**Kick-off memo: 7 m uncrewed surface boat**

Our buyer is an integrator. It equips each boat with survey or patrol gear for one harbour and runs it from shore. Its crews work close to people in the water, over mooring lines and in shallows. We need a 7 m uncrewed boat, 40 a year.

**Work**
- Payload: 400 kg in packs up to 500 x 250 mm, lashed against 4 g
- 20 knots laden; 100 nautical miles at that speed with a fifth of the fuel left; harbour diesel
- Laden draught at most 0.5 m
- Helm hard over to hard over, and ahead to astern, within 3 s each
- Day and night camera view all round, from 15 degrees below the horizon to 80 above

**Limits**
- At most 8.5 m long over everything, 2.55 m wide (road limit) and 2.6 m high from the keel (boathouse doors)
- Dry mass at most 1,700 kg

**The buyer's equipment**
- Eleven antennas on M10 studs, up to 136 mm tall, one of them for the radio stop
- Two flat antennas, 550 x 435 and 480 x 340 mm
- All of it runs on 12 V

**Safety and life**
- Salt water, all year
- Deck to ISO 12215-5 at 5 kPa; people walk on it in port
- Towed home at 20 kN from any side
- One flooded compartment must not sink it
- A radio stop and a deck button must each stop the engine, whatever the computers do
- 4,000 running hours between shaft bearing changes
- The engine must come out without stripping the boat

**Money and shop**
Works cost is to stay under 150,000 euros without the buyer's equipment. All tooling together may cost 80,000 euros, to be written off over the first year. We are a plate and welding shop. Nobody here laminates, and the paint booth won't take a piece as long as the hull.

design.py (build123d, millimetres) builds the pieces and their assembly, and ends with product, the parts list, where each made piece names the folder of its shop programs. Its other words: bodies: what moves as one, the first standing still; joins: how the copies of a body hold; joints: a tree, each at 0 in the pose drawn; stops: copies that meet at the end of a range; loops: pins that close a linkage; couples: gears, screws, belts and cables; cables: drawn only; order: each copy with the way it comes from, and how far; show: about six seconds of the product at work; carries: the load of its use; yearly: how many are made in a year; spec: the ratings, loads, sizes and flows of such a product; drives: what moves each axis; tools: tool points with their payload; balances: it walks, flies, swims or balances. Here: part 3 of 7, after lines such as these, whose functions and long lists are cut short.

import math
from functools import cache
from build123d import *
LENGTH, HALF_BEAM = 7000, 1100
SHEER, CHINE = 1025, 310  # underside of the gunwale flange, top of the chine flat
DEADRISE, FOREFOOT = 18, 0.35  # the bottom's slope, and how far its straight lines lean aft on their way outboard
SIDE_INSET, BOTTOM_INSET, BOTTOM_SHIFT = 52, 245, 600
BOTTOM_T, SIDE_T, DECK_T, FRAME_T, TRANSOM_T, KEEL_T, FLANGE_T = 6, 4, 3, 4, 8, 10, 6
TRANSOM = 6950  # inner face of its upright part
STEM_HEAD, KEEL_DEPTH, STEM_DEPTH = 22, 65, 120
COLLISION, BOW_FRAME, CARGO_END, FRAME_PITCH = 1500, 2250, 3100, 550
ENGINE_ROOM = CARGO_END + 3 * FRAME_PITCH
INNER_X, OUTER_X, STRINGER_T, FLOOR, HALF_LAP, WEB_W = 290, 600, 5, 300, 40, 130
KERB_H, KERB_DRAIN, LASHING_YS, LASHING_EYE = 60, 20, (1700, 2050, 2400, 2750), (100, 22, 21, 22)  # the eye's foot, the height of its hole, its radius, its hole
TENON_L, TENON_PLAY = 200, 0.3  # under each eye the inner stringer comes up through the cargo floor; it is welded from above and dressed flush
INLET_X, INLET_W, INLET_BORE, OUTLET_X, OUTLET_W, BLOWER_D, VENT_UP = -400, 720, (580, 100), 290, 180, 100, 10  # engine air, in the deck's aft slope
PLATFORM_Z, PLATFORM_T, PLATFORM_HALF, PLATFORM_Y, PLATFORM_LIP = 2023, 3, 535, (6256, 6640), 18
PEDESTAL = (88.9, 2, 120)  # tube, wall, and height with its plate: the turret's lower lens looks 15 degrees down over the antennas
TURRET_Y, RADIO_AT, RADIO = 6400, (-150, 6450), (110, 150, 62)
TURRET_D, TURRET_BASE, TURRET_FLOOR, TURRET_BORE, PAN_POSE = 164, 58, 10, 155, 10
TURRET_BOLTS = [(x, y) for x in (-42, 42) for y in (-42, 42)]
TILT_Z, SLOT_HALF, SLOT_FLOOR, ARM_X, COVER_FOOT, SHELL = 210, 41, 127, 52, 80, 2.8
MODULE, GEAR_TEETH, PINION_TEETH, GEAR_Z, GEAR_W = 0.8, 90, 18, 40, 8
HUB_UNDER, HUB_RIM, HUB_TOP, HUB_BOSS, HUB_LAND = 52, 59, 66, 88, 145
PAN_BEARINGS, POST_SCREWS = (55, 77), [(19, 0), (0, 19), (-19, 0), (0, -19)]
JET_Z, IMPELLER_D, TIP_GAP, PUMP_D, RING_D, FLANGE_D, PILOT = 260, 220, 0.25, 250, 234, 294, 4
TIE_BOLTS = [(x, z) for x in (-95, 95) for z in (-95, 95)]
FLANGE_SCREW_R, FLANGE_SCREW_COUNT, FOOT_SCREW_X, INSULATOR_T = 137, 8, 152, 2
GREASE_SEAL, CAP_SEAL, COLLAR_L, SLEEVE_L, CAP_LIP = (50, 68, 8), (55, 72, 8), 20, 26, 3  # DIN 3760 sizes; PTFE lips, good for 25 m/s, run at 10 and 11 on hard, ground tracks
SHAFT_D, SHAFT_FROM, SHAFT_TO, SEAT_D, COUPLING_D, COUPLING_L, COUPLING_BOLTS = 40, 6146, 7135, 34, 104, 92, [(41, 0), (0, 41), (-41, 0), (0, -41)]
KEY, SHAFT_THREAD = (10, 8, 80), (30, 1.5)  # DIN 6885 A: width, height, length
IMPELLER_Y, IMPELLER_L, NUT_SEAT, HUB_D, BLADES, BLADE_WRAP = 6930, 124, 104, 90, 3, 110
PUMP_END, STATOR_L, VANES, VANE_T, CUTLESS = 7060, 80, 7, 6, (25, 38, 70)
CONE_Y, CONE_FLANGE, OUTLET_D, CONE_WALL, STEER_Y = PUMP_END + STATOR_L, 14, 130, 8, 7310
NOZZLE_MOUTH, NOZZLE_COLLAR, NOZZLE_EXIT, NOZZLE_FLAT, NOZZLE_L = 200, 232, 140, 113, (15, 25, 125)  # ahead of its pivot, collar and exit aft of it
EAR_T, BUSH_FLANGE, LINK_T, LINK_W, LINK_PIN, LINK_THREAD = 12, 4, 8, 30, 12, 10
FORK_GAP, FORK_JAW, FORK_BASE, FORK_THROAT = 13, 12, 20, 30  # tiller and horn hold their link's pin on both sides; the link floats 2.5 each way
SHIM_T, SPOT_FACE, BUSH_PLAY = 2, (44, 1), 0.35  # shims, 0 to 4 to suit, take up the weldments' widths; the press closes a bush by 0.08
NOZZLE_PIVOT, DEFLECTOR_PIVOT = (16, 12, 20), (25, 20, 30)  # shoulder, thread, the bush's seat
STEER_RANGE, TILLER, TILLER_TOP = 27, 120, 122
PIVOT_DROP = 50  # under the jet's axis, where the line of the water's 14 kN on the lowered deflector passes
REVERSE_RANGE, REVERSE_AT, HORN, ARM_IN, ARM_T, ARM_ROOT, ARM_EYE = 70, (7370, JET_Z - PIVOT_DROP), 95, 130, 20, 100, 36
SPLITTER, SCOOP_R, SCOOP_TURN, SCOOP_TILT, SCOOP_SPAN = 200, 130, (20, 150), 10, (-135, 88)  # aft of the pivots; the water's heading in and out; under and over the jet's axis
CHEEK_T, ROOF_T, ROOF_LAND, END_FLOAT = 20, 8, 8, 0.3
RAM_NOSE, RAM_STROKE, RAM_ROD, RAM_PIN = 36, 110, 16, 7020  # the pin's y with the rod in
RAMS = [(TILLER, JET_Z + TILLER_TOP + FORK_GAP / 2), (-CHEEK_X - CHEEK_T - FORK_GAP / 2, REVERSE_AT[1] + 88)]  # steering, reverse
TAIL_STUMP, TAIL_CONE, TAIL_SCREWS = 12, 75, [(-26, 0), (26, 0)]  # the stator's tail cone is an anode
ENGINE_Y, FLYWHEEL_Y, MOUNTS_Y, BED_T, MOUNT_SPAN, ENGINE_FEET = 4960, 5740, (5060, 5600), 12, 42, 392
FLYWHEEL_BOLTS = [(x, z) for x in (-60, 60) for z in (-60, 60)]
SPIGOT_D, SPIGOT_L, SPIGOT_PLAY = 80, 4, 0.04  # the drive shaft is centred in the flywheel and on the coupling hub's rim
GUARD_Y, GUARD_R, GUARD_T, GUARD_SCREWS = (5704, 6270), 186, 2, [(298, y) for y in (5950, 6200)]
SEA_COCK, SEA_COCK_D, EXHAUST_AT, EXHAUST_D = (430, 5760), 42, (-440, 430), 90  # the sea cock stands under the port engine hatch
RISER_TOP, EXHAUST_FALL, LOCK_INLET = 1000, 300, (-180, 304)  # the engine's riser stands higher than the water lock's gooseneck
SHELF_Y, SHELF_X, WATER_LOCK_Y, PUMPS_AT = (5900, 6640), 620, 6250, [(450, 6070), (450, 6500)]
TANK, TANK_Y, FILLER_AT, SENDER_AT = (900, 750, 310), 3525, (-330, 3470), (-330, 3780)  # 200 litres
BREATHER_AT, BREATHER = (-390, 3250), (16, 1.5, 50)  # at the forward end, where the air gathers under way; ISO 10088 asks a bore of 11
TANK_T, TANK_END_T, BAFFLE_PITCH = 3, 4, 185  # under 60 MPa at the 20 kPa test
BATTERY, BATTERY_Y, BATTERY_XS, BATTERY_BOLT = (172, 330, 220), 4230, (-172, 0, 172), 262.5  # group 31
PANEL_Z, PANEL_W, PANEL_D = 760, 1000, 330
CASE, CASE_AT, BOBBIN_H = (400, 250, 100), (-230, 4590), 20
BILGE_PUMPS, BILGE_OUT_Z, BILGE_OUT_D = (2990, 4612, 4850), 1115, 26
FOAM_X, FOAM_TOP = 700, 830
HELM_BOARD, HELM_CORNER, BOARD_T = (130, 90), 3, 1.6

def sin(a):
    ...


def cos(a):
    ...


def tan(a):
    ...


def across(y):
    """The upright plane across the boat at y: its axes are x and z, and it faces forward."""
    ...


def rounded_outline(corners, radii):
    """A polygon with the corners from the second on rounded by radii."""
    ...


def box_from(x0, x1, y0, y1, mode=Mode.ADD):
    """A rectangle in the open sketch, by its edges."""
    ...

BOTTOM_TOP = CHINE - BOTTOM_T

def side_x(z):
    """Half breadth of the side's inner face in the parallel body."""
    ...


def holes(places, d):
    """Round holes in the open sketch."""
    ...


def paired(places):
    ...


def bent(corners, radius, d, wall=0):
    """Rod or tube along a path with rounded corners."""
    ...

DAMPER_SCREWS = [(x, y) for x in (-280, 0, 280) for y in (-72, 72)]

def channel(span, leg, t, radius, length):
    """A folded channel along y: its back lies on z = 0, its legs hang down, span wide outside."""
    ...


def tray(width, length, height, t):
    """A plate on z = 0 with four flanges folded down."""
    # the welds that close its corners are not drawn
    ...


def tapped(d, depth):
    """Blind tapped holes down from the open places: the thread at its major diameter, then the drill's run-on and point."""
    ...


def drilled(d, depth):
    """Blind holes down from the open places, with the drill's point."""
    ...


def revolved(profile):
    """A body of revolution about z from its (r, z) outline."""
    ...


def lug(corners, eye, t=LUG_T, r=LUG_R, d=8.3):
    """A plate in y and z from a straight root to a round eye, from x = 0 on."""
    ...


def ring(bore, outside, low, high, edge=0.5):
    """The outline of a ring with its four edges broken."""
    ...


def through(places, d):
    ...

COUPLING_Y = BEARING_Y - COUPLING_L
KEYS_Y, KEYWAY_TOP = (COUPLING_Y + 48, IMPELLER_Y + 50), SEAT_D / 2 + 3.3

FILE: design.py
COUPLING_HUB = [(SEAT_D / 2 + 0.5, 0), (COUPLING_D / 2 - 1, 0), (COUPLING_D / 2, 1), (COUPLING_D / 2, 13), (COUPLING_D / 2 - 1, 14), (GREASE_SEAL[0] / 2 + 2, 14), (GREASE_SEAL[0] / 2, 16), (GREASE_SEAL[0] / 2, COUPLING_L - 2), (GREASE_SEAL[0] / 2 - 1, COUPLING_L),
                (SEAT_D / 2 + 0.5, COUPLING_L), (SEAT_D / 2, COUPLING_L - 0.5), (SEAT_D / 2, 0.5)]


def make_coupling_hub():
    with BuildPart() as hub:
        add(revolved(COUPLING_HUB))
        through(COUPLING_BOLTS, 10)
        with BuildSketch():
            box_from(0, KEYWAY_TOP, -KEY[0] / 2, KEY[0] / 2)
        extrude(amount=COUPLING_L, mode=Mode.SUBTRACT)
    return hub.part


def blade_sections(reach=IMPELLER_D / 2 + 4, floor=None):
    """Sections through the axis of one left-hand blade, whose pitch rises from 200 to 300; with floor, of the room from there up to its middle."""
    sections = []
    for k in range(7):
        f = k / 6
        z, root, tip = 42 + 76 * (0.8 * f + 0.2 * f * f), 2 + 20 * f * (1 - f), 1.3 + 5 * f * (1 - f)
        low, high = ((z - root, z - tip), (z + root, z + tip)) if floor is None else ((floor, floor), (z, z))
        corners = [(HUB_D / 2 - 6, low[0]), (reach, low[1]), (reach, high[1]), (HUB_D / 2 - 6, high[0])]
        sections.append(Face(Wire.make_polygon([(r * cos(f * BLADE_WRAP), -r * sin(f * BLADE_WRAP), h) for r, h in corners])))
    return sections


def impeller_body(stock=0):
    with BuildPart() as body:
        blade = loft(blade_sections(), mode=Mode.PRIVATE) & Solid.make_cylinder(IMPELLER_D / 2 + stock, IMPELLER_L)
        add(revolved([(0, -stock), (24, -stock), (24, 0), (HUB_D / 2, 34), (HUB_D / 2, IMPELLER_L + stock), (0, IMPELLER_L + stock)] if stock else [(0, 0), (24, 0), (HUB_D / 2, 34), (HUB_D / 2, IMPELLER_L), (0, IMPELLER_L)]))
        with PolarLocations(0, BLADES):
            add(blade)
    return body.part


IMPELLER_INSIDE = [(SEAT_D / 2 + 0.5, 0), (SEAT_D / 2, 0.5), (SEAT_D / 2, NUT_SEAT), (32, NUT_SEAT), (32, IMPELLER_L)]


def make_impeller():
    with BuildPart() as impeller:
        add(impeller_body())
        add(revolved([(0, 0), *IMPELLER_INSIDE, (0, IMPELLER_L)]), mode=Mode.SUBTRACT)
        with BuildSketch():
            box_from(0, KEYWAY_TOP, -KEY[0] / 2, KEY[0] / 2)
        extrude(amount=IMPELLER_L, mode=Mode.SUBTRACT)
    return impeller.part


PUMP_L = PUMP_END - TRANSOM + PILOT
PUMP_HOUSING = ring(RING_D, PUMP_D - 0.06, 0, PUMP_L)
RING_OUT, RING_BORE, INSULATOR_L = RING_D - 2 * INSULATOR_T, IMPELLER_D + 2 * TIP_GAP, PUMP_L - PILOT
WEAR_RING = ring(RING_BORE, RING_OUT + 0.08, INSULATOR_T, INSULATOR_L - INSULATOR_T)  # of the impeller's steel, so that the tip gap is the same in any water
RING_INSULATOR = [(RING_BORE / 2, 0), (RING_D / 2 - 0.5, 0), (RING_D / 2 + 0.04, 0.5), (RING_D / 2 + 0.04, INSULATOR_L), (RING_OUT / 2 + 0.5, INSULATOR_L), (RING_OUT / 2, INSULATOR_L - 1), (RING_OUT / 2, INSULATOR_T), (RING_BORE / 2, INSULATOR_T)]
PUMP_WALL, RING_SEAT = (PUMP_D - RING_D) / 2, (6.5, 1.8)
RING_SCREW = Location((0, -PUMP_D / 2, PUMP_L / 2), (90, 0, 0))  # keeps the wear ring from turning when the sun warms the housing


def make_pump_housing():
    with BuildPart() as housing:
        add(revolved(PUMP_HOUSING))
        with Locations(RING_SCREW):
            Hole(3, PUMP_WALL + 1)
    return housing.part


def make_ring_insulator():
    """Keeps the wear ring off all aluminium. Both go in wet with sealant, which also fills the gap at the ring's aft end."""
    with BuildPart() as sleeve:
        add(revolved(RING_INSULATOR))
        with Locations(RING_SCREW):
            Hole(RING_SEAT[0] / 2, PUMP_WALL + INSULATOR_T + 1)
    return sleeve.part


def make_wear_ring():
    with BuildPart() as liner:
        add(revolved(WEAR_RING))
        with Locations(RING_SCREW * Pos(0, 0, 1 - PUMP_WALL - INSULATOR_T)):
            drilled(RING_SEAT[0], RING_SEAT[1] + 1)
    return liner.part


STATOR_RING = [(IMPELLER_D / 2, -PILOT), (RING_D / 2 - 0.5, -PILOT), (RING_D / 2 - 0.03, 0.5 - PILOT), (RING_D / 2 - 0.03, 0), (PUMP_D / 2 - 0.03, 0), (PUMP_D / 2 - 0.03, STATOR_L - 0.5), (PUMP_D / 2 - 0.5, STATOR_L), (IMPELLER_D / 2, STATOR_L)]
STUMP_R = HUB_D / 2 - (HUB_D / 2 - 10) * TAIL_STUMP / TAIL_CONE
STATOR_HUB = [(CUTLESS[1] / 2 + 0.5, 0), (HUB_D / 2, 0), (HUB_D / 2, STATOR_L), (STUMP_R, STATOR_L + TAIL_STUMP), (5, STATOR_L + TAIL_STUMP), (5, CUTLESS[2] + 14), (15, CUTLESS[2] + 14), (15, CUTLESS[2]), (CUTLESS[1] / 2, CUTLESS[2]), (CUTLESS[1] / 2, 0.5)]
VANE_LEAD, VANE_SPAN, VANE_ROOT = 28, (4, STATOR_L - 4), 28  # the swirl meets the vanes at about 45 degrees


def vane(shadow=False):
    """Turns the swirl back along the axis; with shadow, the room on its bulging side that it hides from aft."""
    (low, high), half = VANE_SPAN, VANE_T / 2
    with BuildPart() as part:
        with BuildSketch(Plane.YZ.offset(VANE_ROOT)):
            with BuildLine():
                TangentArc((half, high), (half - VANE_LEAD, low), tangent=(0, -1))
                if shadow:
                    Polyline((half - VANE_LEAD, low), (half, low), (half, high))
                else:
                    TangentArc((-half, high), (-half - VANE_LEAD, low), tangent=(0, -1))
                    Line((half, high), (-half, high))
                    Line((half - VANE_LEAD, low), (-half - VANE_LEAD, low))
            make_face()
        extrude(amount=IMPELLER_D / 2 + 3 - VANE_ROOT)
    return part.part


def stator(outer=STATOR_RING, hub=STATOR_HUB):
    with BuildPart() as part:
        add(revolved(outer))
        with PolarLocations(0, VANES):
            add(vane())
        add(revolved(hub))
    return part.part


DOWEL_AT, DOWEL = (0, (IMPELLER_D + PUMP_D) / 4), (6, 16)  # keeps the stator from turning


def make_stator():
    with BuildPart() as part:
        add(stator())
        with Locations((*DOWEL_AT, STATOR_L)):
            drilled(DOWEL[0] - 0.02, DOWEL[1] / 2 + 1)
        with Locations(*((x, y, STATOR_L + TAIL_STUMP) for x, y in TAIL_SCREWS)):
            tapped(6, 14)
    return part.part


def make_cone_anode():
    length = TAIL_CONE - TAIL_STUMP
    with BuildPart() as anode:
        add(revolved([(5, 0), (STUMP_R, 0), (10, length), (5, length)]))
        with Locations(*((x, y, length) for x, y in TAIL_SCREWS)):
            CounterBoreHole(3.3, 5.5, length - 8)
    return anode.part


CONE_L, CONE_THROAT = STEER_Y - CONE_Y, 110
OUTLET_CONE = [(PUMP_D / 2 + 0.5, -PILOT), (FLANGE_D / 2 - 1, -PILOT), (FLANGE_D / 2, 1 - PILOT), (FLANGE_D / 2, CONE_FLANGE - 1), (FLANGE_D / 2 - 1, CONE_FLANGE), (IMPELLER_D / 2 + 7, CONE_FLANGE), (IMPELLER_D / 2 + 1, CONE_FLANGE + 7),
               (OUTLET_D / 2 + CONE_WALL, CONE_THROAT + 2), (OUTLET_D / 2 + CONE_WALL - 2, CONE_L), (OUTLET_D / 2, CONE_L), (OUTLET_D / 2, CONE_THROAT), (IMPELLER_D / 2, 0), (PUMP_D / 2, 0), (PUMP_D / 2, 0.5 - PILOT)]


def make_outlet_cone():
    with BuildPart() as cone:
        add(revolved(OUTLET_CONE))
        through(TIE_BOLTS, 11)
        with Locations(Location((*DOWEL_AT, 0), (180, 0, 0))):
            drilled(DOWEL[0] + 0.1, DOWEL[1] / 2 + 1)
    return cone.part


EAR_ROOT = CONE_Y + CONE_FLANGE
EAR_Z = NOZZLE_FLAT + SHIM_T + BUSH_FLANGE + END_FLOAT


def make_nozzle_ear():
    return lug([(EAR_ROOT - STEER_Y, -32), (EAR_ROOT - STEER_Y, 32)], (0, 0), EAR_T, 24, NOZZLE_PIVOT[2])


def make_deflector_arm():
    """Spot-faced outside, square to the pivots' line."""
    root = EAR_ROOT - REVERSE_AT[0]
    with BuildPart() as arm:
        add(lug([(root, PIVOT_DROP - ARM_ROOT / 2), (root, PIVOT_DROP + ARM_ROOT / 2)], (0, 0), ARM_T, ARM_EYE, DEFLECTOR_PIVOT[1]))
        with Locations(along_x(ARM_T)):
            Hole(SPOT_FACE[0] / 2, SPOT_FACE[1])
    return arm.part


def make_deflector_arm_starboard():
    return mirror(make_deflector_arm(), Plane.YZ)


def make_arm_rib():
    """Braces an arm against the cone for the side thrust astern, clear of the nozzle's swing."""
    cone = [(r + 0.1, CONE_Y + z) for r, z in OUTLET_CONE[5:8]]
    with BuildPart() as rib:
        with BuildSketch():
            Polygon((ARM_IN, EAR_ROOT), (ARM_IN, STEER_Y - 10), (cone[-1][0], STEER_Y - 10), *cone[::-1], align=None)
            holes([(0, STEER_Y)], NOZZLE_COLLAR + 12)
        extrude(amount=EAR_T / 2, both=True)
    return rib.part


AHEAD, COLLAR, EXIT = NOZZLE_L
STEERING_NOZZLE = [(NOZZLE_MOUTH / 2 + 2, -AHEAD), (NOZZLE_COLLAR / 2 - 1, -AHEAD), (NOZZLE_COLLAR / 2, 1 - AHEAD), (NOZZLE_COLLAR / 2, COLLAR - 8), (NOZZLE_MOUTH / 2 + 2, COLLAR + 8), (NOZZLE_EXIT / 2 + 7, EXIT), (NOZZLE_EXIT / 2, EXIT),
                   (NOZZLE_EXIT / 2, EXIT - 6), (NOZZLE_MOUTH / 2 - 2, COLLAR - 10), (NOZZLE_MOUTH / 2, 2 - AHEAD)]


def make_steering_nozzle():
    with BuildPart() as nozzle:
        add(revolved(STEERING_NOZZLE))
        with BuildSketch(Plane.XY.offset(-AHEAD)):
            Rectangle(FLANGE_D, 2 * NOZZLE_FLAT)
        extrude(amount=AHEAD + EXIT, mode=Mode.INTERSECT)
        Cylinder(6, FLANGE_D, rotation=(90, 0, 0), mode=Mode.SUBTRACT)
    return nozzle.part


TILLER_T = 20


def make_tiller():
    """A fork for the steering link, with room under it for the pin's nut."""
    tip, throat, under, over = TILLER + LINK_W / 2, TILLER - FORK_THROAT, TILLER_TOP - FORK_BASE, TILLER_TOP + FORK_GAP
    outline = [(62, 80), (90, 50), (106, 50), (106, under), (tip, under), (tip, TILLER_TOP), (throat, TILLER_TOP), (throat, over), (tip, over), (tip, over + FORK_JAW), (72, over + FORK_JAW), (62, 120)]
    with BuildPart() as tiller:
        with BuildSketch(Plane.XZ):
            add(rounded_outline(outline, (0, 0, 3, 0, 0, 3, 3, 0, 0, 10)))
            holes([(0, 0)], NOZZLE_COLLAR)
        extrude(amount=TILLER_T / 2, both=True)
        through([(TILLER, 0)], LINK_PIN)
    return tiller.part


def make_horn_jaw():
    """Makes a fork of the starboard cheek's horn: x runs out along the horn from the pin, z away from the cheek."""
    tip, heel, top = LINK_W / 2, -2 * FORK_THROAT, FORK_GAP + FORK_JAW
    with BuildPart() as jaw:
        with BuildSketch(Plane.XZ):
            add(rounded_outline([(heel, 0), (-FORK_THROAT, 0), (-FORK_THROAT, FORK_GAP), (tip, FORK_GAP), (tip, top), (heel, top)], (0, 3, 0, 0, 12)))
        extrude(amount=TILLER_T / 2, both=True)
        through([(0, 0)], LINK_PIN)
    return jaw.part


def bush_outline(pivot, length=EAR_T):
    """Its flange and the pivot screw's head shut it in."""
    pin, seat = pivot[0] / 2, pivot[2] / 2
    return [(pin + 0.5, -BUSH_FLANGE), (seat + 5, -BUSH_FLANGE), (seat + 5, 0), (seat + 0.04, 0), (seat + 0.04, length - 0.7), (seat - 0.4, length), (pin + BUSH_PLAY / 2, length), (pin + BUSH_PLAY / 2, 0.4 - BUSH_FLANGE)]


def make_pivot_bush():
    return revolved(bush_outline(NOZZLE_PIVOT))


DEFLECTOR_SHOULDER = 25
DEFLECTOR_BUSH = bush_outline(DEFLECTOR_PIVOT, DEFLECTOR_SHOULDER - BUSH_FLANGE - 2 * END_FLOAT)  # both arms share a side thrust


def make_deflector_bush():
    return revolved(DEFLECTOR_BUSH)


HORN_PIN = (HORN * sin(REVERSE_RANGE / 2), HORN * cos(REVERSE_RANGE / 2))  # the deflector's pieces are drawn lowered
CHEEK_ANODE = (75, -20)
# Two scoops meet at a splitter. They send the jet forward, 30 degrees out and 9 to 19 down, under the hull; the nozzle shares it between them, and so steers astern
BUCKET = Location((0, SPLITTER, PIVOT_DROP), (SCOOP_TILT, 0, 0))
SCOOP_OUT, SCOOP_H = SCOOP_R + BOTTOM_T, SCOOP_SPAN[1] - SCOOP_SPAN[0]
SCOOP_AT = (SCOOP_OUT * cos(SCOOP_TURN[0]), -SCOOP_OUT * sin(SCOOP_TURN[0]))


def make_deflector_cheek():
    """A fork that holds roof and floor; the steered jet passes between its legs."""
    on_bucket = lambda aft, up: tuple((BUCKET * Pos(0, aft, up)).position)[1:]
    floor, roof, tip = SCOOP_SPAN[0] - ROOF_T, SCOOP_SPAN[1] + ROOF_T, 75
    lower = [on_bucket(-ROOF_LAND - 18, floor - 42), on_bucket(tip, floor - 18), on_bucket(tip, floor), on_bucket(-ROOF_LAND, floor)]
    upper = [on_bucket(-ROOF_LAND, roof), on_bucket(tip, roof), on_bucket(tip, roof + 18), on_bucket(-ROOF_LAND, roof + 54)]
    with BuildPart() as cheek:
        with BuildSketch(Plane.YZ):
            add(rounded_outline([(HORN_PIN[0] - 20, HORN_PIN[1] + 10), (-66, -14), *lower, (70, PIVOT_DROP), *upper], (30, 40, 0, 0, 0, 40, 0, 0, 0, 40)))
            holes([(0, 0)], DEFLECTOR_PIVOT[2])
            holes([HORN_PIN], LINK_PIN)
            holes([CHEEK_ANODE], 8)
        extrude(amount=CHEEK_T)
    return cheek.part


def make_deflector_scoop():
    first, last = SCOOP_TURN
    with BuildPart() as scoop:
        with BuildSketch():
            Circle(SCOOP_OUT)
            Circle(SCOOP_R, mode=Mode.SUBTRACT)
            Polygon((0, 0), *((-2 * SCOOP_OUT * cos(a), 2 * SCOOP_OUT * sin(a)) for a in (last, (first + last) / 2, first)), align=None, mode=Mode.INTERSECT)
        extrude(amount=SCOOP_H / 2, both=True)
    return scoop.part


def make_deflector_plate():
    """Roof and floor of the two scoops."""
    (x, y), rim = SCOOP_AT, SCOOP_OUT + ROOF_LAND
    with BuildPart() as plate:
        with BuildSketch():
            with Locations((0, y)):
                SlotCenterToCenter(2 * x, 2 * rim)
            box_from(-x - rim, x + rim, -ROOF_LAND, rim, Mode.INTERSECT)
        extrude(amount=ROOF_T)
    return plate.part


DEFLECTOR = Location((0, *REVERSE_AT), (REVERSE_RANGE, 0, 0))
RAM_OUT = (RAM_STROKE / 2, 0)  # how far each rod stands out, as drawn
ROD_PINS = [Vector(x, RAM_PIN + out, z) for (x, z), out in zip(RAMS, RAM_OUT)]
LINK_PINS = [Vector(TILLER, STEER_Y, RAMS[0][1]), (DEFLECTOR * Pos(RAMS[1][0], *HORN_PIN)).position]
LINK_AXES = [Vector(0, 0, 1), Vector(-1, 0, 0)]
LINKS = [Plane(rod, x_dir=pin - rod, z_dir=axis).location for rod, pin, axis in zip(ROD_PINS, LINK_PINS, LINK_AXES)]
LINK_LENGTHS = [(pin - rod).length for rod, pin in zip(ROD_PINS, LINK_PINS)]


def drag_link(length):
    with BuildPart() as link:
        with BuildSketch():
            with Locations((length / 2, 0)):
                SlotCenterToCenter(length, LINK_W)
            holes([(0, 0), (length, 0)], LINK_PIN + 2)
        extrude(amount=LINK_T / 2, both=True)
    return link.part


def make_steering_link():
    return drag_link(LINK_LENGTHS[0])


def make_reverse_link():
    return drag_link(LINK_LENGTHS[1])


def make_deflector_anode():
    return revolved([(4.5, 0), (35, 0), (35, 8), (24, 18), (8, 18), (8, 8), (4.5, 8)])


def make_hull_anode():
    """Cast round a strap, whose ends are welded to the transom."""
    with BuildPart() as anode:
        with BuildSketch():
            SlotOverall(200, 70)
        extrude(amount=28, taper=15)
        block((-150, 150), (-12.5, 12.5), (0, 4))
    return anode.part


PISTON_IN, PISTON_L, RAM_BACK = -150, 20, -200  # from the transom's inner face
RAM_PORTS = (-170, -14)


def make_ram_body():
    end = PISTON_IN + PISTON_L + RAM_STROKE
    with BuildPart() as body:
        add(revolved([(0, RAM_BACK), (16, RAM_BACK), (16, RAM_BACK + 20), (24, RAM_BACK + 20), (24, 0), (RAM_NOSE / 2, 0), (RAM_NOSE / 2, 28), (RAM_NOSE / 2 - 2, 30), (RAM_ROD / 2 + 0.05, 30), (RAM_ROD / 2 + 0.05, end), (16, end), (16, PISTON_IN), (0, PISTON_IN)]))
        with Locations(*(Location((0, -28, z), (90, 0, 0)) for z in RAM_PORTS)):
            Cylinder(8, 14)
    return body.part

def make_ram_rod():
    """With its piston and its fork, whose pin lies along y."""
    pin = RAM_PIN - TRANSOM
    with BuildPart() as rod:
        add(revolved([(0, PISTON_IN), (15.95, PISTON_IN), (15.95, PISTON_IN + PISTON_L), (RAM_ROD / 2, PISTON_IN + PISTON_L), (RAM_ROD / 2, pin - 32), (17, pin - 28), (17, pin + 13), (0, pin + 13)]))
        with Locations((0, 0, pin)):
            Box(40, LINK_T + 0.6, 34, mode=Mode.SUBTRACT)
            with Locations((0, -LINK_T / 2 - 17.7, 0)):
                Box(40, 20, 34, mode=Mode.SUBTRACT)
            with Locations(Rot(90, 0, 0)):
                Cylinder(LINK_THREAD / 2, 40, mode=Mode.SUBTRACT)
                with Locations((0, 0, 10)):
                    Cylinder(LINK_PIN / 2 + 0.03, 20, mode=Mode.SUBTRACT)
    return rod.part


# ---- Engine and systems
def block(x, y, z, mode=Mode.ADD, r=0):
    """A box in the open part, by its ranges; r rounds its edges."""
    box = Solid.make_box(x[1] - x[0], y[1] - y[0], z[1] - z[0], Plane((x[0], y[0], z[0])))
    add(box.fillet(r, box.edges()) if r else box, mode=mode)


def drum(x, y, z, d, mode=Mode.ADD):
    """A cylinder along y in the open part."""
    add(Solid.make_cylinder(d / 2, y[1] - y[0], Plane((x, y[0], z), z_dir=(0, 1, 0))), mode=mode)


BED_TOP = FLOOR + BED_T
MOUNTS = [(x, y) for x in (INNER_X, -INNER_X) for y in MOUNTS_Y]
RAW_WATER, STARTER, ENGINE_PLUG, FUEL_INLET = (265, 5330, 355), (215, 5300, 470), (-260, 5010, 560), (-215, 5100, 450)
LOCK_MOUTH = Vector(EXHAUST_AT[0], WATER_LOCK_Y + LOCK_INLET[0], FLOOR + BOTTOM_T + LOCK_INLET[1])
FALL = Vector(0, 1, -1)
EXHAUST_ELBOW = LOCK_MOUTH - FALL * EXHAUST_FALL  # the cooling water goes in here, past the riser's crest and 550 above the sea, so nothing siphons


def make_engine():
    front, back = ENGINE_Y + 50, FLYWHEEL_Y - 90
    with BuildPart() as engine:
        block((-115, 115), (front + 20, back - 40), (95, 200), r=25)  # sump
        block((-165, 165), (front, back), (180, 540), r=20)  # crankcase
        block((-130, 130), (front, back - 20), (520, 670), r=12)  # head
        block((-110, 110), (front + 10, back - 40), (650, 745), r=30)  # rocker cover
        drum(0, (back - 20, FLYWHEEL_Y), JET_Z, 350)  # flywheel housing
        block((-110, 110), (ENGINE_Y, front + 20), (150, 600), r=10)  # belt cover
        drum(-205, (front + 90, back - 150), 620, 170)  # heat exchanger
        drum(-250, (back - 170, back - 40), 600, 190)  # turbocharger
        riser = [(x, back - 110, z) for x, z in ((-250, 600), (EXHAUST_AT[0], 600), (EXHAUST_AT[0], RISER_TOP))]
        add(bent([*riser, EXHAUST_ELBOW - FALL * (RISER_TOP - EXHAUST_ELBOW.Z), EXHAUST_ELBOW], 60, EXHAUST_D))  # lagged riser
        drum(190, (front + 200, back - 60), 640, 160)  # air filter and charge cooler
        drum(215, (front - 30, front + 140), 560, 140)  # alternator
        drum(STARTER[0], (STARTER[1], back - 90), STARTER[2], 115)
        drum(RAW_WATER[0] - 70, (RAW_WATER[1] - 70, RAW_WATER[1] + 70), RAW_WATER[2], 100)  # sea water pump
        add(Solid.make_cylinder(16, 40, Plane(RAW_WATER, z_dir=(-1, 0, 0))))
        block((-290, -150), (ENGINE_PLUG[1], 5075), (500, 610), r=8)  # engine controller
        drum(FUEL_INLET[0] + 15, (FUEL_INLET[1], 5240), FUEL_INLET[2], 90)  # injection pump
        for y in MOUNTS_Y:
            block((-INNER_X - 35, INNER_X + 35), (y - 35, y + 35), (ENGINE_FEET, ENGINE_FEET + 12))
        with BuildSketch(Plane.XY.offset(ENGINE_FEET)):  # slots let it slide aft onto the drive shaft's spigot
            with Locations(*MOUNTS):
                SlotOverall(30, 18, rotation=90)
        extrude(amount=12, mode=Mode.SUBTRACT)
        drum(0, (ENGINE_Y + 4, front), JET_Z, 175, Mode.SUBTRACT)
        drum(0, (front, FLYWHEEL_Y), JET_Z, 60.1, Mode.SUBTRACT)
        drum(0, (FLYWHEEL_Y - 45.3, FLYWHEEL_Y), JET_Z, 320, Mode.SUBTRACT)
    return engine.part


def make_crankshaft():
    length = FLYWHEEL_Y - ENGINE_Y
    with BuildPart() as crank:
        add(revolved([(0, 10 - length), (80, 10 - length), (80, 49.7 - length), (30, 49.7 - length), (30, -45), (150, -45), (150, 0), (SPIGOT_D / 2 + 1, 0), (SPIGOT_D / 2, -1), (SPIGOT_D / 2, -SPIGOT_L - 1), (0, -SPIGOT_L - 1)]))
        with Locations(*FLYWHEEL_BOLTS):
            Hole(5, 24)
    return crank.part


def make_engine_bed():
    with BuildPart() as bed:
        with BuildSketch(Plane.XY.offset(FLOOR)):
            with Locations((0, sum(MOUNTS_Y) / 2)):
                RectangleRounded(2 * MOUNT_SPAN + 32, MOUNTS_Y[1] - MOUNTS_Y[0] + 200, 12)
            holes([(x, y) for x in (-MOUNT_SPAN, MOUNT_SPAN) for y in MOUNTS_Y], 8)
        extrude(amount=BED_T)
    return bed.part


def make_engine_mount():
    with BuildPart() as mount:
        with BuildSketch():
            RectangleRounded(2 * MOUNT_SPAN + 26, 70, 12)
            holes([(-MOUNT_SPAN, 0), (MOUNT_SPAN, 0)], 9)
        extrude(amount=5)
        add(revolved([(0, 5), (32, 5), (27, 44), (20, 50), (8, 50), (8, 114), (7, 115), (0, 115)]))
    return mount.part


def make_drive_shaft():
    """Rubber coupling, tube and constant-velocity joint."""
    length, spigot, lip = COUPLING_Y - FLYWHEEL_Y, (SPIGOT_D - SPIGOT_PLAY) / 2, (COUPLING_D + SPIGOT_PLAY) / 2
    with BuildPart() as shaft:
        add(revolved([(0, -SPIGOT_L), (spigot - 0.5, -SPIGOT_L), (spigot, 0.5 - SPIGOT_L), (spigot, 0), (100, 0), (100, 10), (70, 10), (70, 60), (40, 70), (22, 110), (22, length - 90), (30, length - 60), (30, length - 30),
                      (lip + 4, length - 30), (lip + 4, length + SPIGOT_L), (lip, length + SPIGOT_L), (lip, length), (24, length), (24, length - 24), (0, length - 24)]))
        with Locations(*((x, y, 5) for x, y in FLYWHEEL_BOLTS), *((x, y, length - 15) for x, y in COUPLING_BOLTS)):
            Cylinder(5.25, 32, mode=Mode.SUBTRACT)
    return shaft.part


GUARD_TOP = JET_Z + GUARD_R


def make_shaft_guard():
    """It laps over the flywheel housing and the thrust bearing's."""
    foot, rim, t = FLOOR + BOTTOM_T, GUARD_SCREWS[0][0] + 8, GUARD_T
    hood = lambda r: [(0, JET_Z + r), (r * tan(22.5), JET_Z + r), (r, JET_Z + r * tan(22.5))]
    with BuildPart() as guard:
        with BuildSketch(across(GUARD_Y[0])):
            corners = [*hood(GUARD_R), (GUARD_R, foot + t), (rim, foot + t), (rim, foot), (GUARD_R - t, foot), *hood(GUARD_R - t)[::-1]]
            add(rounded_outline(corners, (2 * t, 2 * t, t, 0, 0, 2 * t, t, t)))
            mirror(about=Plane.YZ)
        extrude(amount=GUARD_Y[0] - GUARD_Y[1])
        through(paired(GUARD_SCREWS), 4.5)
    return guard.part


FEET_SCREWS = [(x, y) for x in (-60, 60) for y in (-70, 70)]
PUMP_SCREWS = [(x + dx, y + dy) for x, y in PUMPS_AT for dx, dy in FEET_SCREWS]
LOCK_SCREWS = [(EXHAUST_AT[0] + 2 * dx, WATER_LOCK_Y + dy) for dx, dy in FEET_SCREWS]


def shelf(side, screws):
    with BuildPart() as plate:
        with BuildSketch(Plane.XY.offset(FLOOR)):
            box_from(side * (INNER_X - STRINGER_T / 2), side * SHELF_X, *SHELF_Y)
            holes(screws, 5)
            holes([(side * x, y) for x, y in GUARD_SCREWS], 3.5)
        extrude(amount=BOTTOM_T)
    return plate.part


def make_pump_shelf():
    return shelf(1, PUMP_SCREWS)


def make_exhaust_shelf():
    return shelf(-1, LOCK_SCREWS)


def base_plate(screws, d, t, margin=12):
    """The foot of a bought unit, in the open part."""
    xs, ys = zip(*screws)
    block((min(xs) - margin, max(xs) + margin), (min(ys) - margin, max(ys) + margin), (0, t))
    through(screws, d)


PUMP_PORTS = [(-45, y, 70) for y in (45, 70)]


def make_hydraulic_pump():
    with BuildPart() as pump:
        base_plate(FEET_SCREWS, 5.5, 4)
        drum(0, (-120, 25), 48, 84)  # motor
        block((-45, 45), (25, 90), (2, 95), r=4)  # pump and lock valves
        block((-35, 35), (-100, 0), (80, 125), r=4)  # driver
        with Locations((0, 57, 125)):
            Cylinder(28, 64)  # reservoir
    return pump.part


def make_water_lock():
    """Muffler with its gooseneck."""
    rise = [(0, 60, 150), (0, 60, 640), (0, 330, 640), (0, 330, EXHAUST_AT[1] - FLOOR - BOTTOM_T), (0, 480, EXHAUST_AT[1] - FLOOR - BOTTOM_T)]
    with BuildPart() as lock:
        base_plate([(2 * x, y) for x, y in FEET_SCREWS], 5.5, 4)
        block((-100, 100), (-180, 150), (2, 270), r=40)
        add(Solid.make_cylinder(EXHAUST_D / 2, 130, Plane((0, *LOCK_INLET), z_dir=FALL)))
        add(bent(rise, 100, EXHAUST_D))
    return lock.part


def skin_fitting(d, flange, inside):
    """A through-hull: its flange on z = 0, outside; its threaded tail goes in."""
    return revolved([(d / 2 - 4, 4), (flange / 2 - 2, 4), (flange / 2, 0), (d / 2, 0), (d / 2, -inside), (d / 2 - 4, -inside)])


def make_deck_filler():
    return revolved([(0, 5), (36, 5), (40, 0), (25, 0), (25, -20), (19, -22), (19, -60), (16, -60), (16, -10), (0, -10)])


def ring_nut(d, outside, height):
    with BuildPart() as nut:
        with BuildSketch():
            Circle(outside / 2)
            holes([(0, 0)], d)
            with PolarLocations(outside / 2, 4, 45):
                Rectangle(4, 5, mode=Mode.SUBTRACT)
        extrude(amount=height)
    return nut.part


STRAINER_OUT = (0, -60, 125)


def make_sea_strainer():
    """Sea cock and strainer in one; it screws onto the inlet."""
    with BuildPart() as strainer:
        add(revolved([(SEA_COCK_D / 2, 0), (32, 0), (32, 8), (26, 10), (26, 80), (42, 90), (42, 160), (45, 160), (45, 172), (0, 172), (0, 40), (SEA_COCK_D / 2, 40)]))
        drum(0, (STRAINER_OUT[1], 0), STRAINER_OUT[2], 32)
        block((20, 46), (-8, 8), (50, 66), r=3)
    return strainer.part


TANK_TOP = FLOOR + TANK[2]


def make_tank_shell():
    with BuildPart() as shell:
        add(channel(TANK[0], TANK[2] - TANK_T, TANK_T, 2 * TANK_T, TANK[1]), rotation=(0, 180, 0))
    return shell.part


def tank_wall(t, ports=()):
    with BuildPart() as wall:
        with BuildSketch(Plane.XZ) as outline:
            box_from(TANK_T - TANK[0] / 2, TANK[0] / 2 - TANK_T, TANK_T, TANK[2] - TANK_T)
            fillet(outline.vertices().group_by(Axis.Y)[0], 2 * TANK_T)
            for places, d in ports:
                holes(places, d)
        extrude(amount=t / 2, both=True)
    return wall.part


def make_tank_end():
    return tank_wall(TANK_END_T)


def make_tank_baffle():
    return tank_wall(TANK_T, [([(x, z) for x in (-300, 0, 300) for z in (TANK_T + 10, TANK[2] - TANK_T - 10)], 60), (paired([(150, TANK[2] / 2)]), 180)])


SENDER_SCREWS = [(27 * sin(a), 27 * cos(a)) for a in (0, 68, 140, 220, 292)]  # SAE J1810 five-hole pattern, which goes on one way only


def make_tank_top():
    with BuildPart() as top:
        with BuildSketch():
            Rectangle(TANK[0], TANK[1])
            holes([(FILLER_AT[0], FILLER_AT[1] - TANK_Y)], 38)
            holes([(SENDER_AT[0], SENDER_AT[1] - TANK_Y)], 38)
            holes([(BREATHER_AT[0], BREATHER_AT[1] - TANK_Y)], BREATHER[0])
        extrude(amount=-TANK_T)
    return top.part


SENDER_RING_T, GASKET_T, GASKET_SET = 8, 2, 1.7
SENDER_Z = TANK_TOP + SENDER_RING_T + GASKET_SET


def sender_flange(outside, screw, t):
    with BuildPart() as flange:
        with BuildSketch():
            Circle(outside / 2)
            holes([(0, 0)], 38)
            holes(SENDER_SCREWS, screw)
        extrude(amount=t)
    return flange.part


def make_sender_ring():
    """Welded on the tank's top, which closes its tapped holes from below."""
    return sender_flange(76, 5, SENDER_RING_T)


TANK_NECK = (38, 2, 70)


def spigot(d, wall, length):
    with BuildPart() as neck:
        Cylinder(d / 2, length)
        Hole(d / 2 - wall)
    return neck.part


def make_tank_neck():
    return spigot(*TANK_NECK)


def make_breather_neck():
    return spigot(*BREATHER)


def cowl_vent(d, bore, inside):
    """A skin fitting under a cowl whose mouth looks down, along y; its float and screen are not drawn"""
    r = d / 2 + 10
    with BuildPart() as vent:
        with BuildSketch() as outline:
            box_from(-r, r, -r, r + d / 2)
            fillet(outline.vertices().group_by(Axis.Y)[0], r - 1)
        extrude(amount=bore * 0.7 + 6)
        add(tube(bore, d, -inside, 0))
        block((-d / 2 - 2, d / 2 + 2), (-bore / 2, 2 * d), (3, bore * 0.7 + 3), Mode.SUBTRACT)
        Cylinder(bore / 2, 8, mode=Mode.SUBTRACT)
    return vent.part


def make_fuel_sender():
    with BuildPart() as sender:
        add(revolved([(0, 5 - TANK[2]), (10, 5 - TANK[2]), (10, 0), (35, 0), (35, 4), (16, 4), (16, 34), (0, 34)]))
        through(SENDER_SCREWS, 5.5)
    return sender.part


FILTER_AT, EXTINGUISHER_AT = (-480, 860), (200, 570)  # the fuel cock is 560 from the starboard engine hatch
BOTTLE_D, BOTTLE_SPAN = 140, (-140, 280)  # 3.5 kg of HFC-227ea make 9% of the engine room's 4.8 m3; the design value is 8.7
WALL_SCREWS, BOTTLE_BOLTS = [(-55, 0), (55, 0)], [(x, y) for x in (-90, 90) for y in (-60, 60)]
FILTER_SCREWS, EXTINGUISHER_BOLTS = ([(x + dx, z + dz) for dx, dz in screws] for (x, z), screws in ((FILTER_AT, WALL_SCREWS), (EXTINGUISHER_AT, BOTTLE_BOLTS)))


def wall_unit(d, low, high, screws=WALL_SCREWS, hole=4.5):
    """A bottle on a bracket: z points away from the wall, y is up."""
    with BuildPart() as unit:
        base_plate(screws, hole, 3, 14)
        block((-25, 25), (-14, 14), (0, 20))
        with Locations(Location((0, 0, d / 2 + 10), (-90, 0, 0))):
            add(revolved([(0, low), (d / 2 - 12, low), (d / 2, low + 14), (d / 2, high - 50), (16, high - 25), (16, high), (0, high)]))
    return unit.part


BATTERY_POSTS, POST_H, FUSE_H = [(0, -130), (0, 130)], 18, 30  # minus, plus


def make_battery():
    width, length, height = BATTERY
    with BuildPart() as battery:
        block((-width / 2, width / 2), (-length / 2, length / 2), (0, height), r=6)
        with Locations(*((x, y, height + POST_H) for x, y in BATTERY_POSTS)):
            Cylinder(9, POST_H + 2, align=(Align.CENTER, Align.CENTER, Align.MAX))
            Hole(4, 12)
    return battery.part


def terminal_fuse():
    """Screws into a battery's post; its cable leaves through the top of its insulating cap."""
    with BuildPart() as fuse:
        add(hexagon(24, FUSE_H, 8))
        add(revolved([(0, -10), (4, -10), (4, FUSE_H), (0, FUSE_H)]))
    return fuse.part


def make_battery_tray():
    with BuildPart() as part:
        add(tray(2 * INNER_X + 30, BATTERY[1] + 2 * DECK_T + 1, 40, DECK_T), rotation=(0, 180, 0))
        through(paired([(BATTERY_BOLT, 0)]), 9)
    return part.part


def make_battery_bar():
    with BuildPart() as bar:
        with BuildSketch():
            RectangleRounded(2 * BATTERY_BOLT + 30, 50, 6)
            holes(paired([(BATTERY_BOLT, 0)]), 9)
        extrude(amount=BED_T)
    return bar.part


PANEL_Y = ENGINE_ROOM - PANEL_D / 2
SWITCHGEAR = {"Main switch": ((380, 4500), (70, 70, 75)), "Fuse block": ((170, 4640), (150, 90, 40)), "Stop contactor": ((380, 4650), (60, 60, 65)), "Charge relay": ((170, 4500), (80, 70, 45)),
              "Drive fuses": ((380, 4578), (60, 54, 40)), "Bilge fuses": ((170, 4565), (60, 40, 35)), "Stop receiver": ((320, 4710), (80, 50, 40)), "Second contactor": ((440, 4715), (60, 60, 65))}
BOBBINS = [(CASE_AT[0] + x, CASE_AT[1] + y) for x in (-170, 170) for y in (-95, 95)]


def unit_screws(name):
    (x, y), size = SWITCHGEAR[name]
    return [(x + side * (size[0] / 2 + 10), y) for side in (-1, 1)]


def switchgear(name):
    width, length, height = SWITCHGEAR[name][1]
    with BuildPart() as unit:
        base_plate([(side * (width / 2 + 10), 0) for side in (-1, 1)], 4.5, 3, 9)
        block((-width / 2, width / 2), (-length / 2, length / 2), (0, height), r=4)
        if name == "Main switch":
            block((-8, 8), (-28, 28), (height - 5, height + 20), r=4)
    return unit.part


def make_control_shelf():
    with BuildPart() as plate:
        with Locations((0, PANEL_Y, PANEL_Z)):
            add(channel(PANEL_W, 100, FRAME_T, FRAME_T, PANEL_D))
        through([place for name in SWITCHGEAR for place in unit_screws(name)], 3.3)
        through(BOBBINS, 6.6)
    return plate.part


CASE_PLACE = Pos(*CASE_AT, PANEL_Z + BOBBIN_H)
GLAND_YS = (-90, -45, 0, 45, 90)
CASE_GLANDS = [Location((side * CASE[0] / 2, y, 50), (0, side * 90, 0)) for side in (1, -1) for y in GLAND_YS]
CASE_SCREWS = [Location((x, side * CASE[1] / 2, CASE[2] - 10), (-side * 90, 0, 0)) for x in (-130, 130) for side in (1, -1)]
HELM_AT, HELM_HOLES, STANDOFF = (70, 0), [(x, y) for x in (-60, 60) for y in (-40, 40)], 10
HELM_PLUGS = {"12 V in": (56, 28), "contactor coil": (56, 16), "stop button": (42, 18), "engine": (56, -2), "pumps": (56, -20), "turret": (40, -37), "computer": (-56, -22)}
CASE_UNITS = {"Navigation computer": ((-85, -60), (130, 84, 55)), "Network switch": ((-85, 60), (130, 84, 55))}
UNIT_FEET = [(-45, 0), (45, 0)]
UNIT_SCREWS = [(x + dx, y) for (x, y), _ in CASE_UNITS.values() for dx, _ in UNIT_FEET]


def make_control_case():
    with BuildPart() as case:
        add(tray(*CASE, FRAME_T), rotation=(0, 180, 0))
        through([(x - CASE_AT[0], y - CASE_AT[1]) for x, y in BOBBINS], 6.6)
        through([(HELM_AT[0] + x, HELM_AT[1] + y) for x, y in HELM_HOLES], 3)
        through(UNIT_SCREWS, 4.5)
        for places, d in ((CASE_GLANDS, 16), (CASE_SCREWS, 4)):
            with Locations(*places):
                Hole(d / 2, FRAME_T)
    return case.part


CASE_SEAL = 4


def make_case_lid():
    with BuildPart() as lid_plate:
        with Locations((0, 0, CASE[2] + CASE_SEAL + 2)):
            add(tray(CASE[0] + 4.4, CASE[1] + 4.4, 26, 2))
        with Locations(*CASE_SCREWS):
            Cylinder(2.25, 10, mode=Mode.SUBTRACT)
    return lid_plate.part


def make_case_seal():
    with BuildPart() as seal:
        with BuildSketch(Plane.XY.offset(CASE[2] + CASE_SEAL)):
            RectangleRounded(CASE[0] - 4, CASE[1] - 4, 2)
            RectangleRounded(CASE[0] - 30, CASE[1] - 30, 3, mode=Mode.SUBTRACT)
        extrude(amount=-6)
    return seal.part


def boxed_unit(size, screws, d, depth=8):
    """A bought box on z = 0, with tapped holes underneath."""
    with BuildPart() as unit:
        block((-size[0] / 2, size[0] / 2), (-size[1] / 2, size[1] / 2), (0, size[2]), r=3)
        with Locations(*screws):
            Cylinder(d / 2, 2 * depth, mode=Mode.SUBTRACT)
    return unit.part


def make_bobbin():
    return revolved([(3, 0), (12.5, 0), (11, BOBBIN_H / 2), (12.5, BOBBIN_H), (3, BOBBIN_H), (3, BOBBIN_H - 8), (0, BOBBIN_H - 8), (0, 8), (3, 8)])


def make_helm_board():
    with BuildPart() as board:
        with BuildSketch():
            RectangleRounded(*HELM_BOARD, HELM_CORNER)
            holes(HELM_HOLES, 3.2)
        extrude(amount=BOARD_T)
    return board.part


PAD_HALF = HALF_BEAM - BOTTOM_INSET - (BOTTOM_TOP - KEEL_DEPTH) / tan(DEADRISE)
BILGE_SCREWS, BILGE_SPOUT = [(-52, 0), (52, 0)], (0, 0, 125)


def make_bilge_pad():
    with BuildPart() as pad:
        with BuildSketch():
            Rectangle(2 * PAD_HALF, 100)
            holes(BILGE_SCREWS, 5)
        extrude(amount=BOTTOM_T)
    return pad.part


def make_aft_bilge_pad():
    with BuildPart() as pad:
        with BuildSketch():
            RectangleRounded(130, 28, 4)
            holes(BILGE_SCREWS, 5)
        extrude(amount=BED_T)
    return pad.part


def make_bilge_pump():
    with BuildPart() as pump:
        base_plate(BILGE_SCREWS, 5.5, 4, 10)
        add(revolved([(0, 0), (42, 0), (42, 35), (36, 40), (36, 95), (12, 105), (12, BILGE_SPOUT[2]), (0, BILGE_SPOUT[2])]))
    return pump.part


BLOWER_SCREWS = [(x, y) for x in (-70, 70) for y in (-30, 30)]


FLAP_Z, SPINDLE_D, BLOWER_L = 58, 10, 230  # both dampers are held open by the drive rail and shut by a spring


def flap_spindle(length, d=SPINDLE_D, mode=Mode.ADD):
    with Locations((0, 0, FLAP_Z)):
        Cylinder(d / 2, length, rotation=(0, 90, 0), mode=mode)


def make_blower():
    r = BLOWER_D / 2
    with BuildPart() as blower:
        base_plate(BLOWER_SCREWS, 4.5, 3, 10)
        Cylinder(r + 6, BLOWER_L, align=(Align.CENTER, Align.CENTER, Align.MIN))
        block((r, r + 50), (-20, 20), (FLAP_Z - 25, FLAP_Z + 45), r=3)  # the damper's actuator
        through([(0, 0)], BLOWER_D)
        flap_spindle(BLOWER_D + 8.2, SPINDLE_D + 0.1, Mode.SUBTRACT)
        with Locations((0, 0, BLOWER_L - 55)):
            Cylinder(24, 80)
            Box(BLOWER_D + 4, 4, 30)
            Box(4, BLOWER_D + 4, 30)
    return blower.part


def make_blower_flap():
    with BuildPart() as flap:
        with BuildSketch(Plane.XZ):
            with Locations((0, FLAP_Z)):
                Circle(BLOWER_D / 2 - 0.2)
        extrude(amount=1, both=True)
        flap_spindle(BLOWER_D + 8)
    return flap.part


def make_inlet_damper():
    x, y = (size / 2 for size in INLET_BORE)
    with BuildPart() as damper:
        block((-x - 20, x + 20), (-y - 32, y + 32), (0, 3))
        through(DAMPER_SCREWS, 4.5)
        block((-x - 6, x + 6), (-y - 3, y + 3), (0, 2 * FLAP_Z))
        block((-x - 70, -x - 3), (-35, 35), (FLAP_Z - 35, FLAP_Z + 45), r=3)  # actuator
        block((-x, x), (-y, y), (0, 2 * FLAP_Z), Mode.SUBTRACT)
        flap_spindle(2 * x + 8.2, SPINDLE_D + 0.1, Mode.SUBTRACT)
    return damper.part


def make_inlet_flap():
    x, y = (size / 2 - 0.2 for size in INLET_BORE)
    with BuildPart() as flap:
        block((-x, x), (-1, 1), (FLAP_Z - y, FLAP_Z + y))
        flap_spindle(INLET_BORE[0] + 8)
    return flap.part


def make_stop_button():
    return revolved([(0, -40), (11, -40), (11, 0), (17, 0), (17, 8), (10, 8), (10, 16), (20, 18), (18, 26), (0, 30)])


FOAM_L = FRAME_PITCH - FRAME_T - 6
FOAM_OUTLINE = [(FOAM_X, CHINE), (side_x(CHINE), CHINE), (side_x(FOAM_TOP), FOAM_TOP), (FOAM_X, FOAM_TOP)]


def make_foam_block():
    with BuildPart() as foam:
        with BuildSketch(across(0)):
            Polygon(*FOAM_OUTLINE, align=None)
        extrude(amount=FOAM_L / 2, both=True)
    return foam.part


def make_cargo_floor():
    with BuildPart() as floor:
        with BuildSketch(Plane.XY.offset(FLOOR)):
            Polygon(*((side * x, y) for side, corners in ((1, CARGO_FLOOR), (-1, CARGO_FLOOR[::-1])) for x, y in corners), align=None)
            with Locations(*paired([(INNER_X, y) for y in LASHING_YS])):
                Rectangle(STRINGER_T + TENON_PLAY, TENON_L + TENON_PLAY, mode=Mode.SUBTRACT)
        extrude(amount=FRAME_T)
    return floor.part


CARGO_FLOOR = [(INNER_X + 20, COLLISION + 20), (540, BOW_FRAME - 20), (540, BOW_FRAME + 20), (OUTER_X + 15, BOW_FRAME + 60), (OUTER_X + 15, BILGE_PUMPS[0] - 110)]


KERB_X, KERB_Y = OUTER_X + STRINGER_T / 2, (CARGO_FLOOR[0][1] + 10, CARGO_FLOOR[-1][1] - 10)
KERB_PATH = [(KERB_DRAIN, KERB_Y[0]), (INNER_X + 10, KERB_Y[0]), (KERB_X, BOW_FRAME + 220), (KERB_X, KERB_Y[1]), (KERB_DRAIN, KERB_Y[1])]


def make_cargo_kerb():
    """Half of the upstand round the cargo floor; water runs out between the halves."""
    with BuildPart() as kerb:
        with BuildLine() as path:
            FilletPolyline(*KERB_PATH, radius=2 * FRAME_T)
        with BuildSketch(Plane((*KERB_PATH[0], 0), x_dir=(0, 0, 1), z_dir=(1, 0, 0))):
            Rectangle(KERB_H, FRAME_T)
        sweep(path=path.wire())
    return kerb.part


def make_lashing_eye():
    """Stands over an inner stringer and holds 5 kN from any side: the eight hold 400 kg at 4 g."""
    foot, height, r, d = LASHING_EYE
    return lug([(-foot / 2, 0), (foot / 2, 0)], (0, height), KEEL_T, r, d)


def grommet(d, plate=FRAME_T, cable_d=None):
    """Rubber, with a groove for the plate; with cable_d, it seals round that cable and grips it."""
    r, lip = d / 2, d / 2 + d / 18
    bore = cable_d / 2 if cable_d else r - 4
    return revolved([(bore, -3), (lip, -3), (lip, 0), (r, 0), (r, plate), (lip, plate), (lip, plate + 3), (bore, plate + 3)])


def transit(d, lanes, side):
    """A solid grommet for a bulkhead, pierced to seal round each cable."""
    with BuildPart() as part:
        add(grommet(d))
        add(revolved([(0, -3), (d / 2 - 4, -3), (d / 2 - 4, FRAME_T + 3), (0, FRAME_T + 3)]))
        for out, up, size in lanes:
            through([(side * out, -up)], size)
    return part.part


# ---- Camera turret
TURRET = Pos(0, TURRET_Y, PLATFORM_Z + PEDESTAL[2])
PAN = TURRET * Rot(0, 0, PAN_POSE)
TILT = PAN * Pos(0, 0, TILT_Z)
TURRET_R, POST_PILOT, POST_BORE, GEAR_BORE = TURRET_D / 2, 24, 12.5, 26
PAN_BEARING, TILT_BEARING = (20, 32, 7), (15, 24, 5)  # 6804, 6802
CLIP_Z = PAN_BEARINGS[1] + PAN_BEARING[2]
TURRET_CUP = [(POST_PILOT / 2 + 0.5, 0), (TURRET_R - 1, 0), (TURRET_R, 1), (TURRET_R, TURRET_BASE - 1), (TURRET_R - 1, TURRET_BASE), (TURRET_BORE / 2 + 0.5, TURRET_BASE), (TURRET_BORE / 2, TURRET_BASE - 0.5), (TURRET_BORE / 2, TURRET_BASE - 5),
              (TURRET_BORE / 2 - 2, TURRET_BASE - 5), (TURRET_BORE / 2 - 2, TURRET_FLOOR), (POST_PILOT / 2 + 0.5, TURRET_FLOOR), (POST_PILOT / 2, TURRET_FLOOR - 0.5), (POST_PILOT / 2, 0.5)]


def make_turret_base():
    with BuildPart() as base:
        add(revolved(TURRET_CUP))
        through(TURRET_BOLTS, 6)
        through(POST_SCREWS, 4)
    return base.part


PAN_POST = [(POST_BORE / 2, 4), (POST_PILOT / 2 - 0.5, 4), (POST_PILOT / 2 - 0.02, 4.5), (POST_PILOT / 2 - 0.02, TURRET_FLOOR), (24.5, TURRET_FLOOR), (25, TURRET_FLOOR + 0.5), (25, GEAR_Z - 0.5), (24.5, GEAR_Z), (GEAR_BORE / 2 - 0.02, GEAR_Z),
            (GEAR_BORE / 2 - 0.02, GEAR_Z + GEAR_W), (11.4, GEAR_Z + GEAR_W + 1.5), (11.4, PAN_BEARINGS[0]), (PAN_BEARING[0] / 2 + 0.005, PAN_BEARINGS[0]), (PAN_BEARING[0] / 2 + 0.005, HUB_BOSS - 1.5), (PAN_BEARING[0] / 2 - 0.5, HUB_BOSS - 1), (POST_BORE / 2, HUB_BOSS - 1)]
CLIP_GROOVE = (19, 1.3)  # DIN 471 for 20


def make_pan_post():
    with BuildPart() as post:
        add(revolved(PAN_POST))
        add(tube(CLIP_GROOVE[0], 30, CLIP_Z, CLIP_Z + CLIP_GROOVE[1]), mode=Mode.SUBTRACT)
        through(POST_SCREWS, 4.5)
    return post.part


def tube(bore, outside, low, high):
    return revolved([(bore / 2, low), (outside / 2, low), (outside / 2, high), (bore / 2, high)])


SLIP_RING_Z, SLIP_RING_L = HUB_BOSS - 22, 20


def make_slip_ring():
    r = POST_BORE / 2 - 0.05
    return revolved([(0, 0), (r, 0), (r, SLIP_RING_L), (2.55, SLIP_RING_L), (2.55, 17.1), (4.1, 17.1), (4.1, 1.9), (0, 1.9)])


def make_slip_ring_rotor():
    return revolved([(0, 2), (4, 2), (4, 17), (2.5, 17), (2.5, SLIP_RING_L + 4), (0, SLIP_RING_L + 4)])


BACKLASH = 0.08


def toothed(teeth):
    """The outline of an involute spur gear of 20 degrees, with a tooth on x."""
    pitch = MODULE * teeth / 2
    base, root, tip = pitch * cos(20), pitch - 1.25 * MODULE, pitch + MODULE
    involute = lambda r: math.degrees(math.tan(math.acos(min(base / r, 1))) - math.acos(min(base / r, 1)))
    half = lambda r: 90 / teeth - math.degrees(BACKLASH / 2 / pitch) + involute(pitch) - involute(r)
    point = lambda r, a: (r * cos(a), r * sin(a))
    edges = []
    for middle in (360 * k / teeth for k in range(teeth)):
        flanks = [[point(r, middle + side * half(r)) for r in (root, pitch, tip)] for side in (-1, 1)]
        edges += [Edge.make_three_point_arc(*flank) for flank in flanks]
        edges += [Edge.make_line(flanks[0][2], flanks[1][2]), Edge.make_line(flanks[1][0], point(root, middle + 360 / teeth - half(root)))]
    return Face(Wire(edges))


GEAR_BLANK = ring(GEAR_BORE, MODULE * (GEAR_TEETH + 2), 0, GEAR_W, 0.2)
PINION_W, PINION_L, PINION_HUB, PINION_SCREW = GEAR_W + 1, 20, 12, 15
PINION_BLANK = [(2.5, 0), (MODULE * (PINION_TEETH + 2) / 2, 0), (MODULE * (PINION_TEETH + 2) / 2, PINION_W), (PINION_HUB / 2, PINION_W), (PINION_HUB / 2, PINION_L - 0.3), (PINION_HUB / 2 - 0.3, PINION_L), (2.5, PINION_L)]
GEAR_CENTRES = MODULE * (GEAR_TEETH + PINION_TEETH) / 2
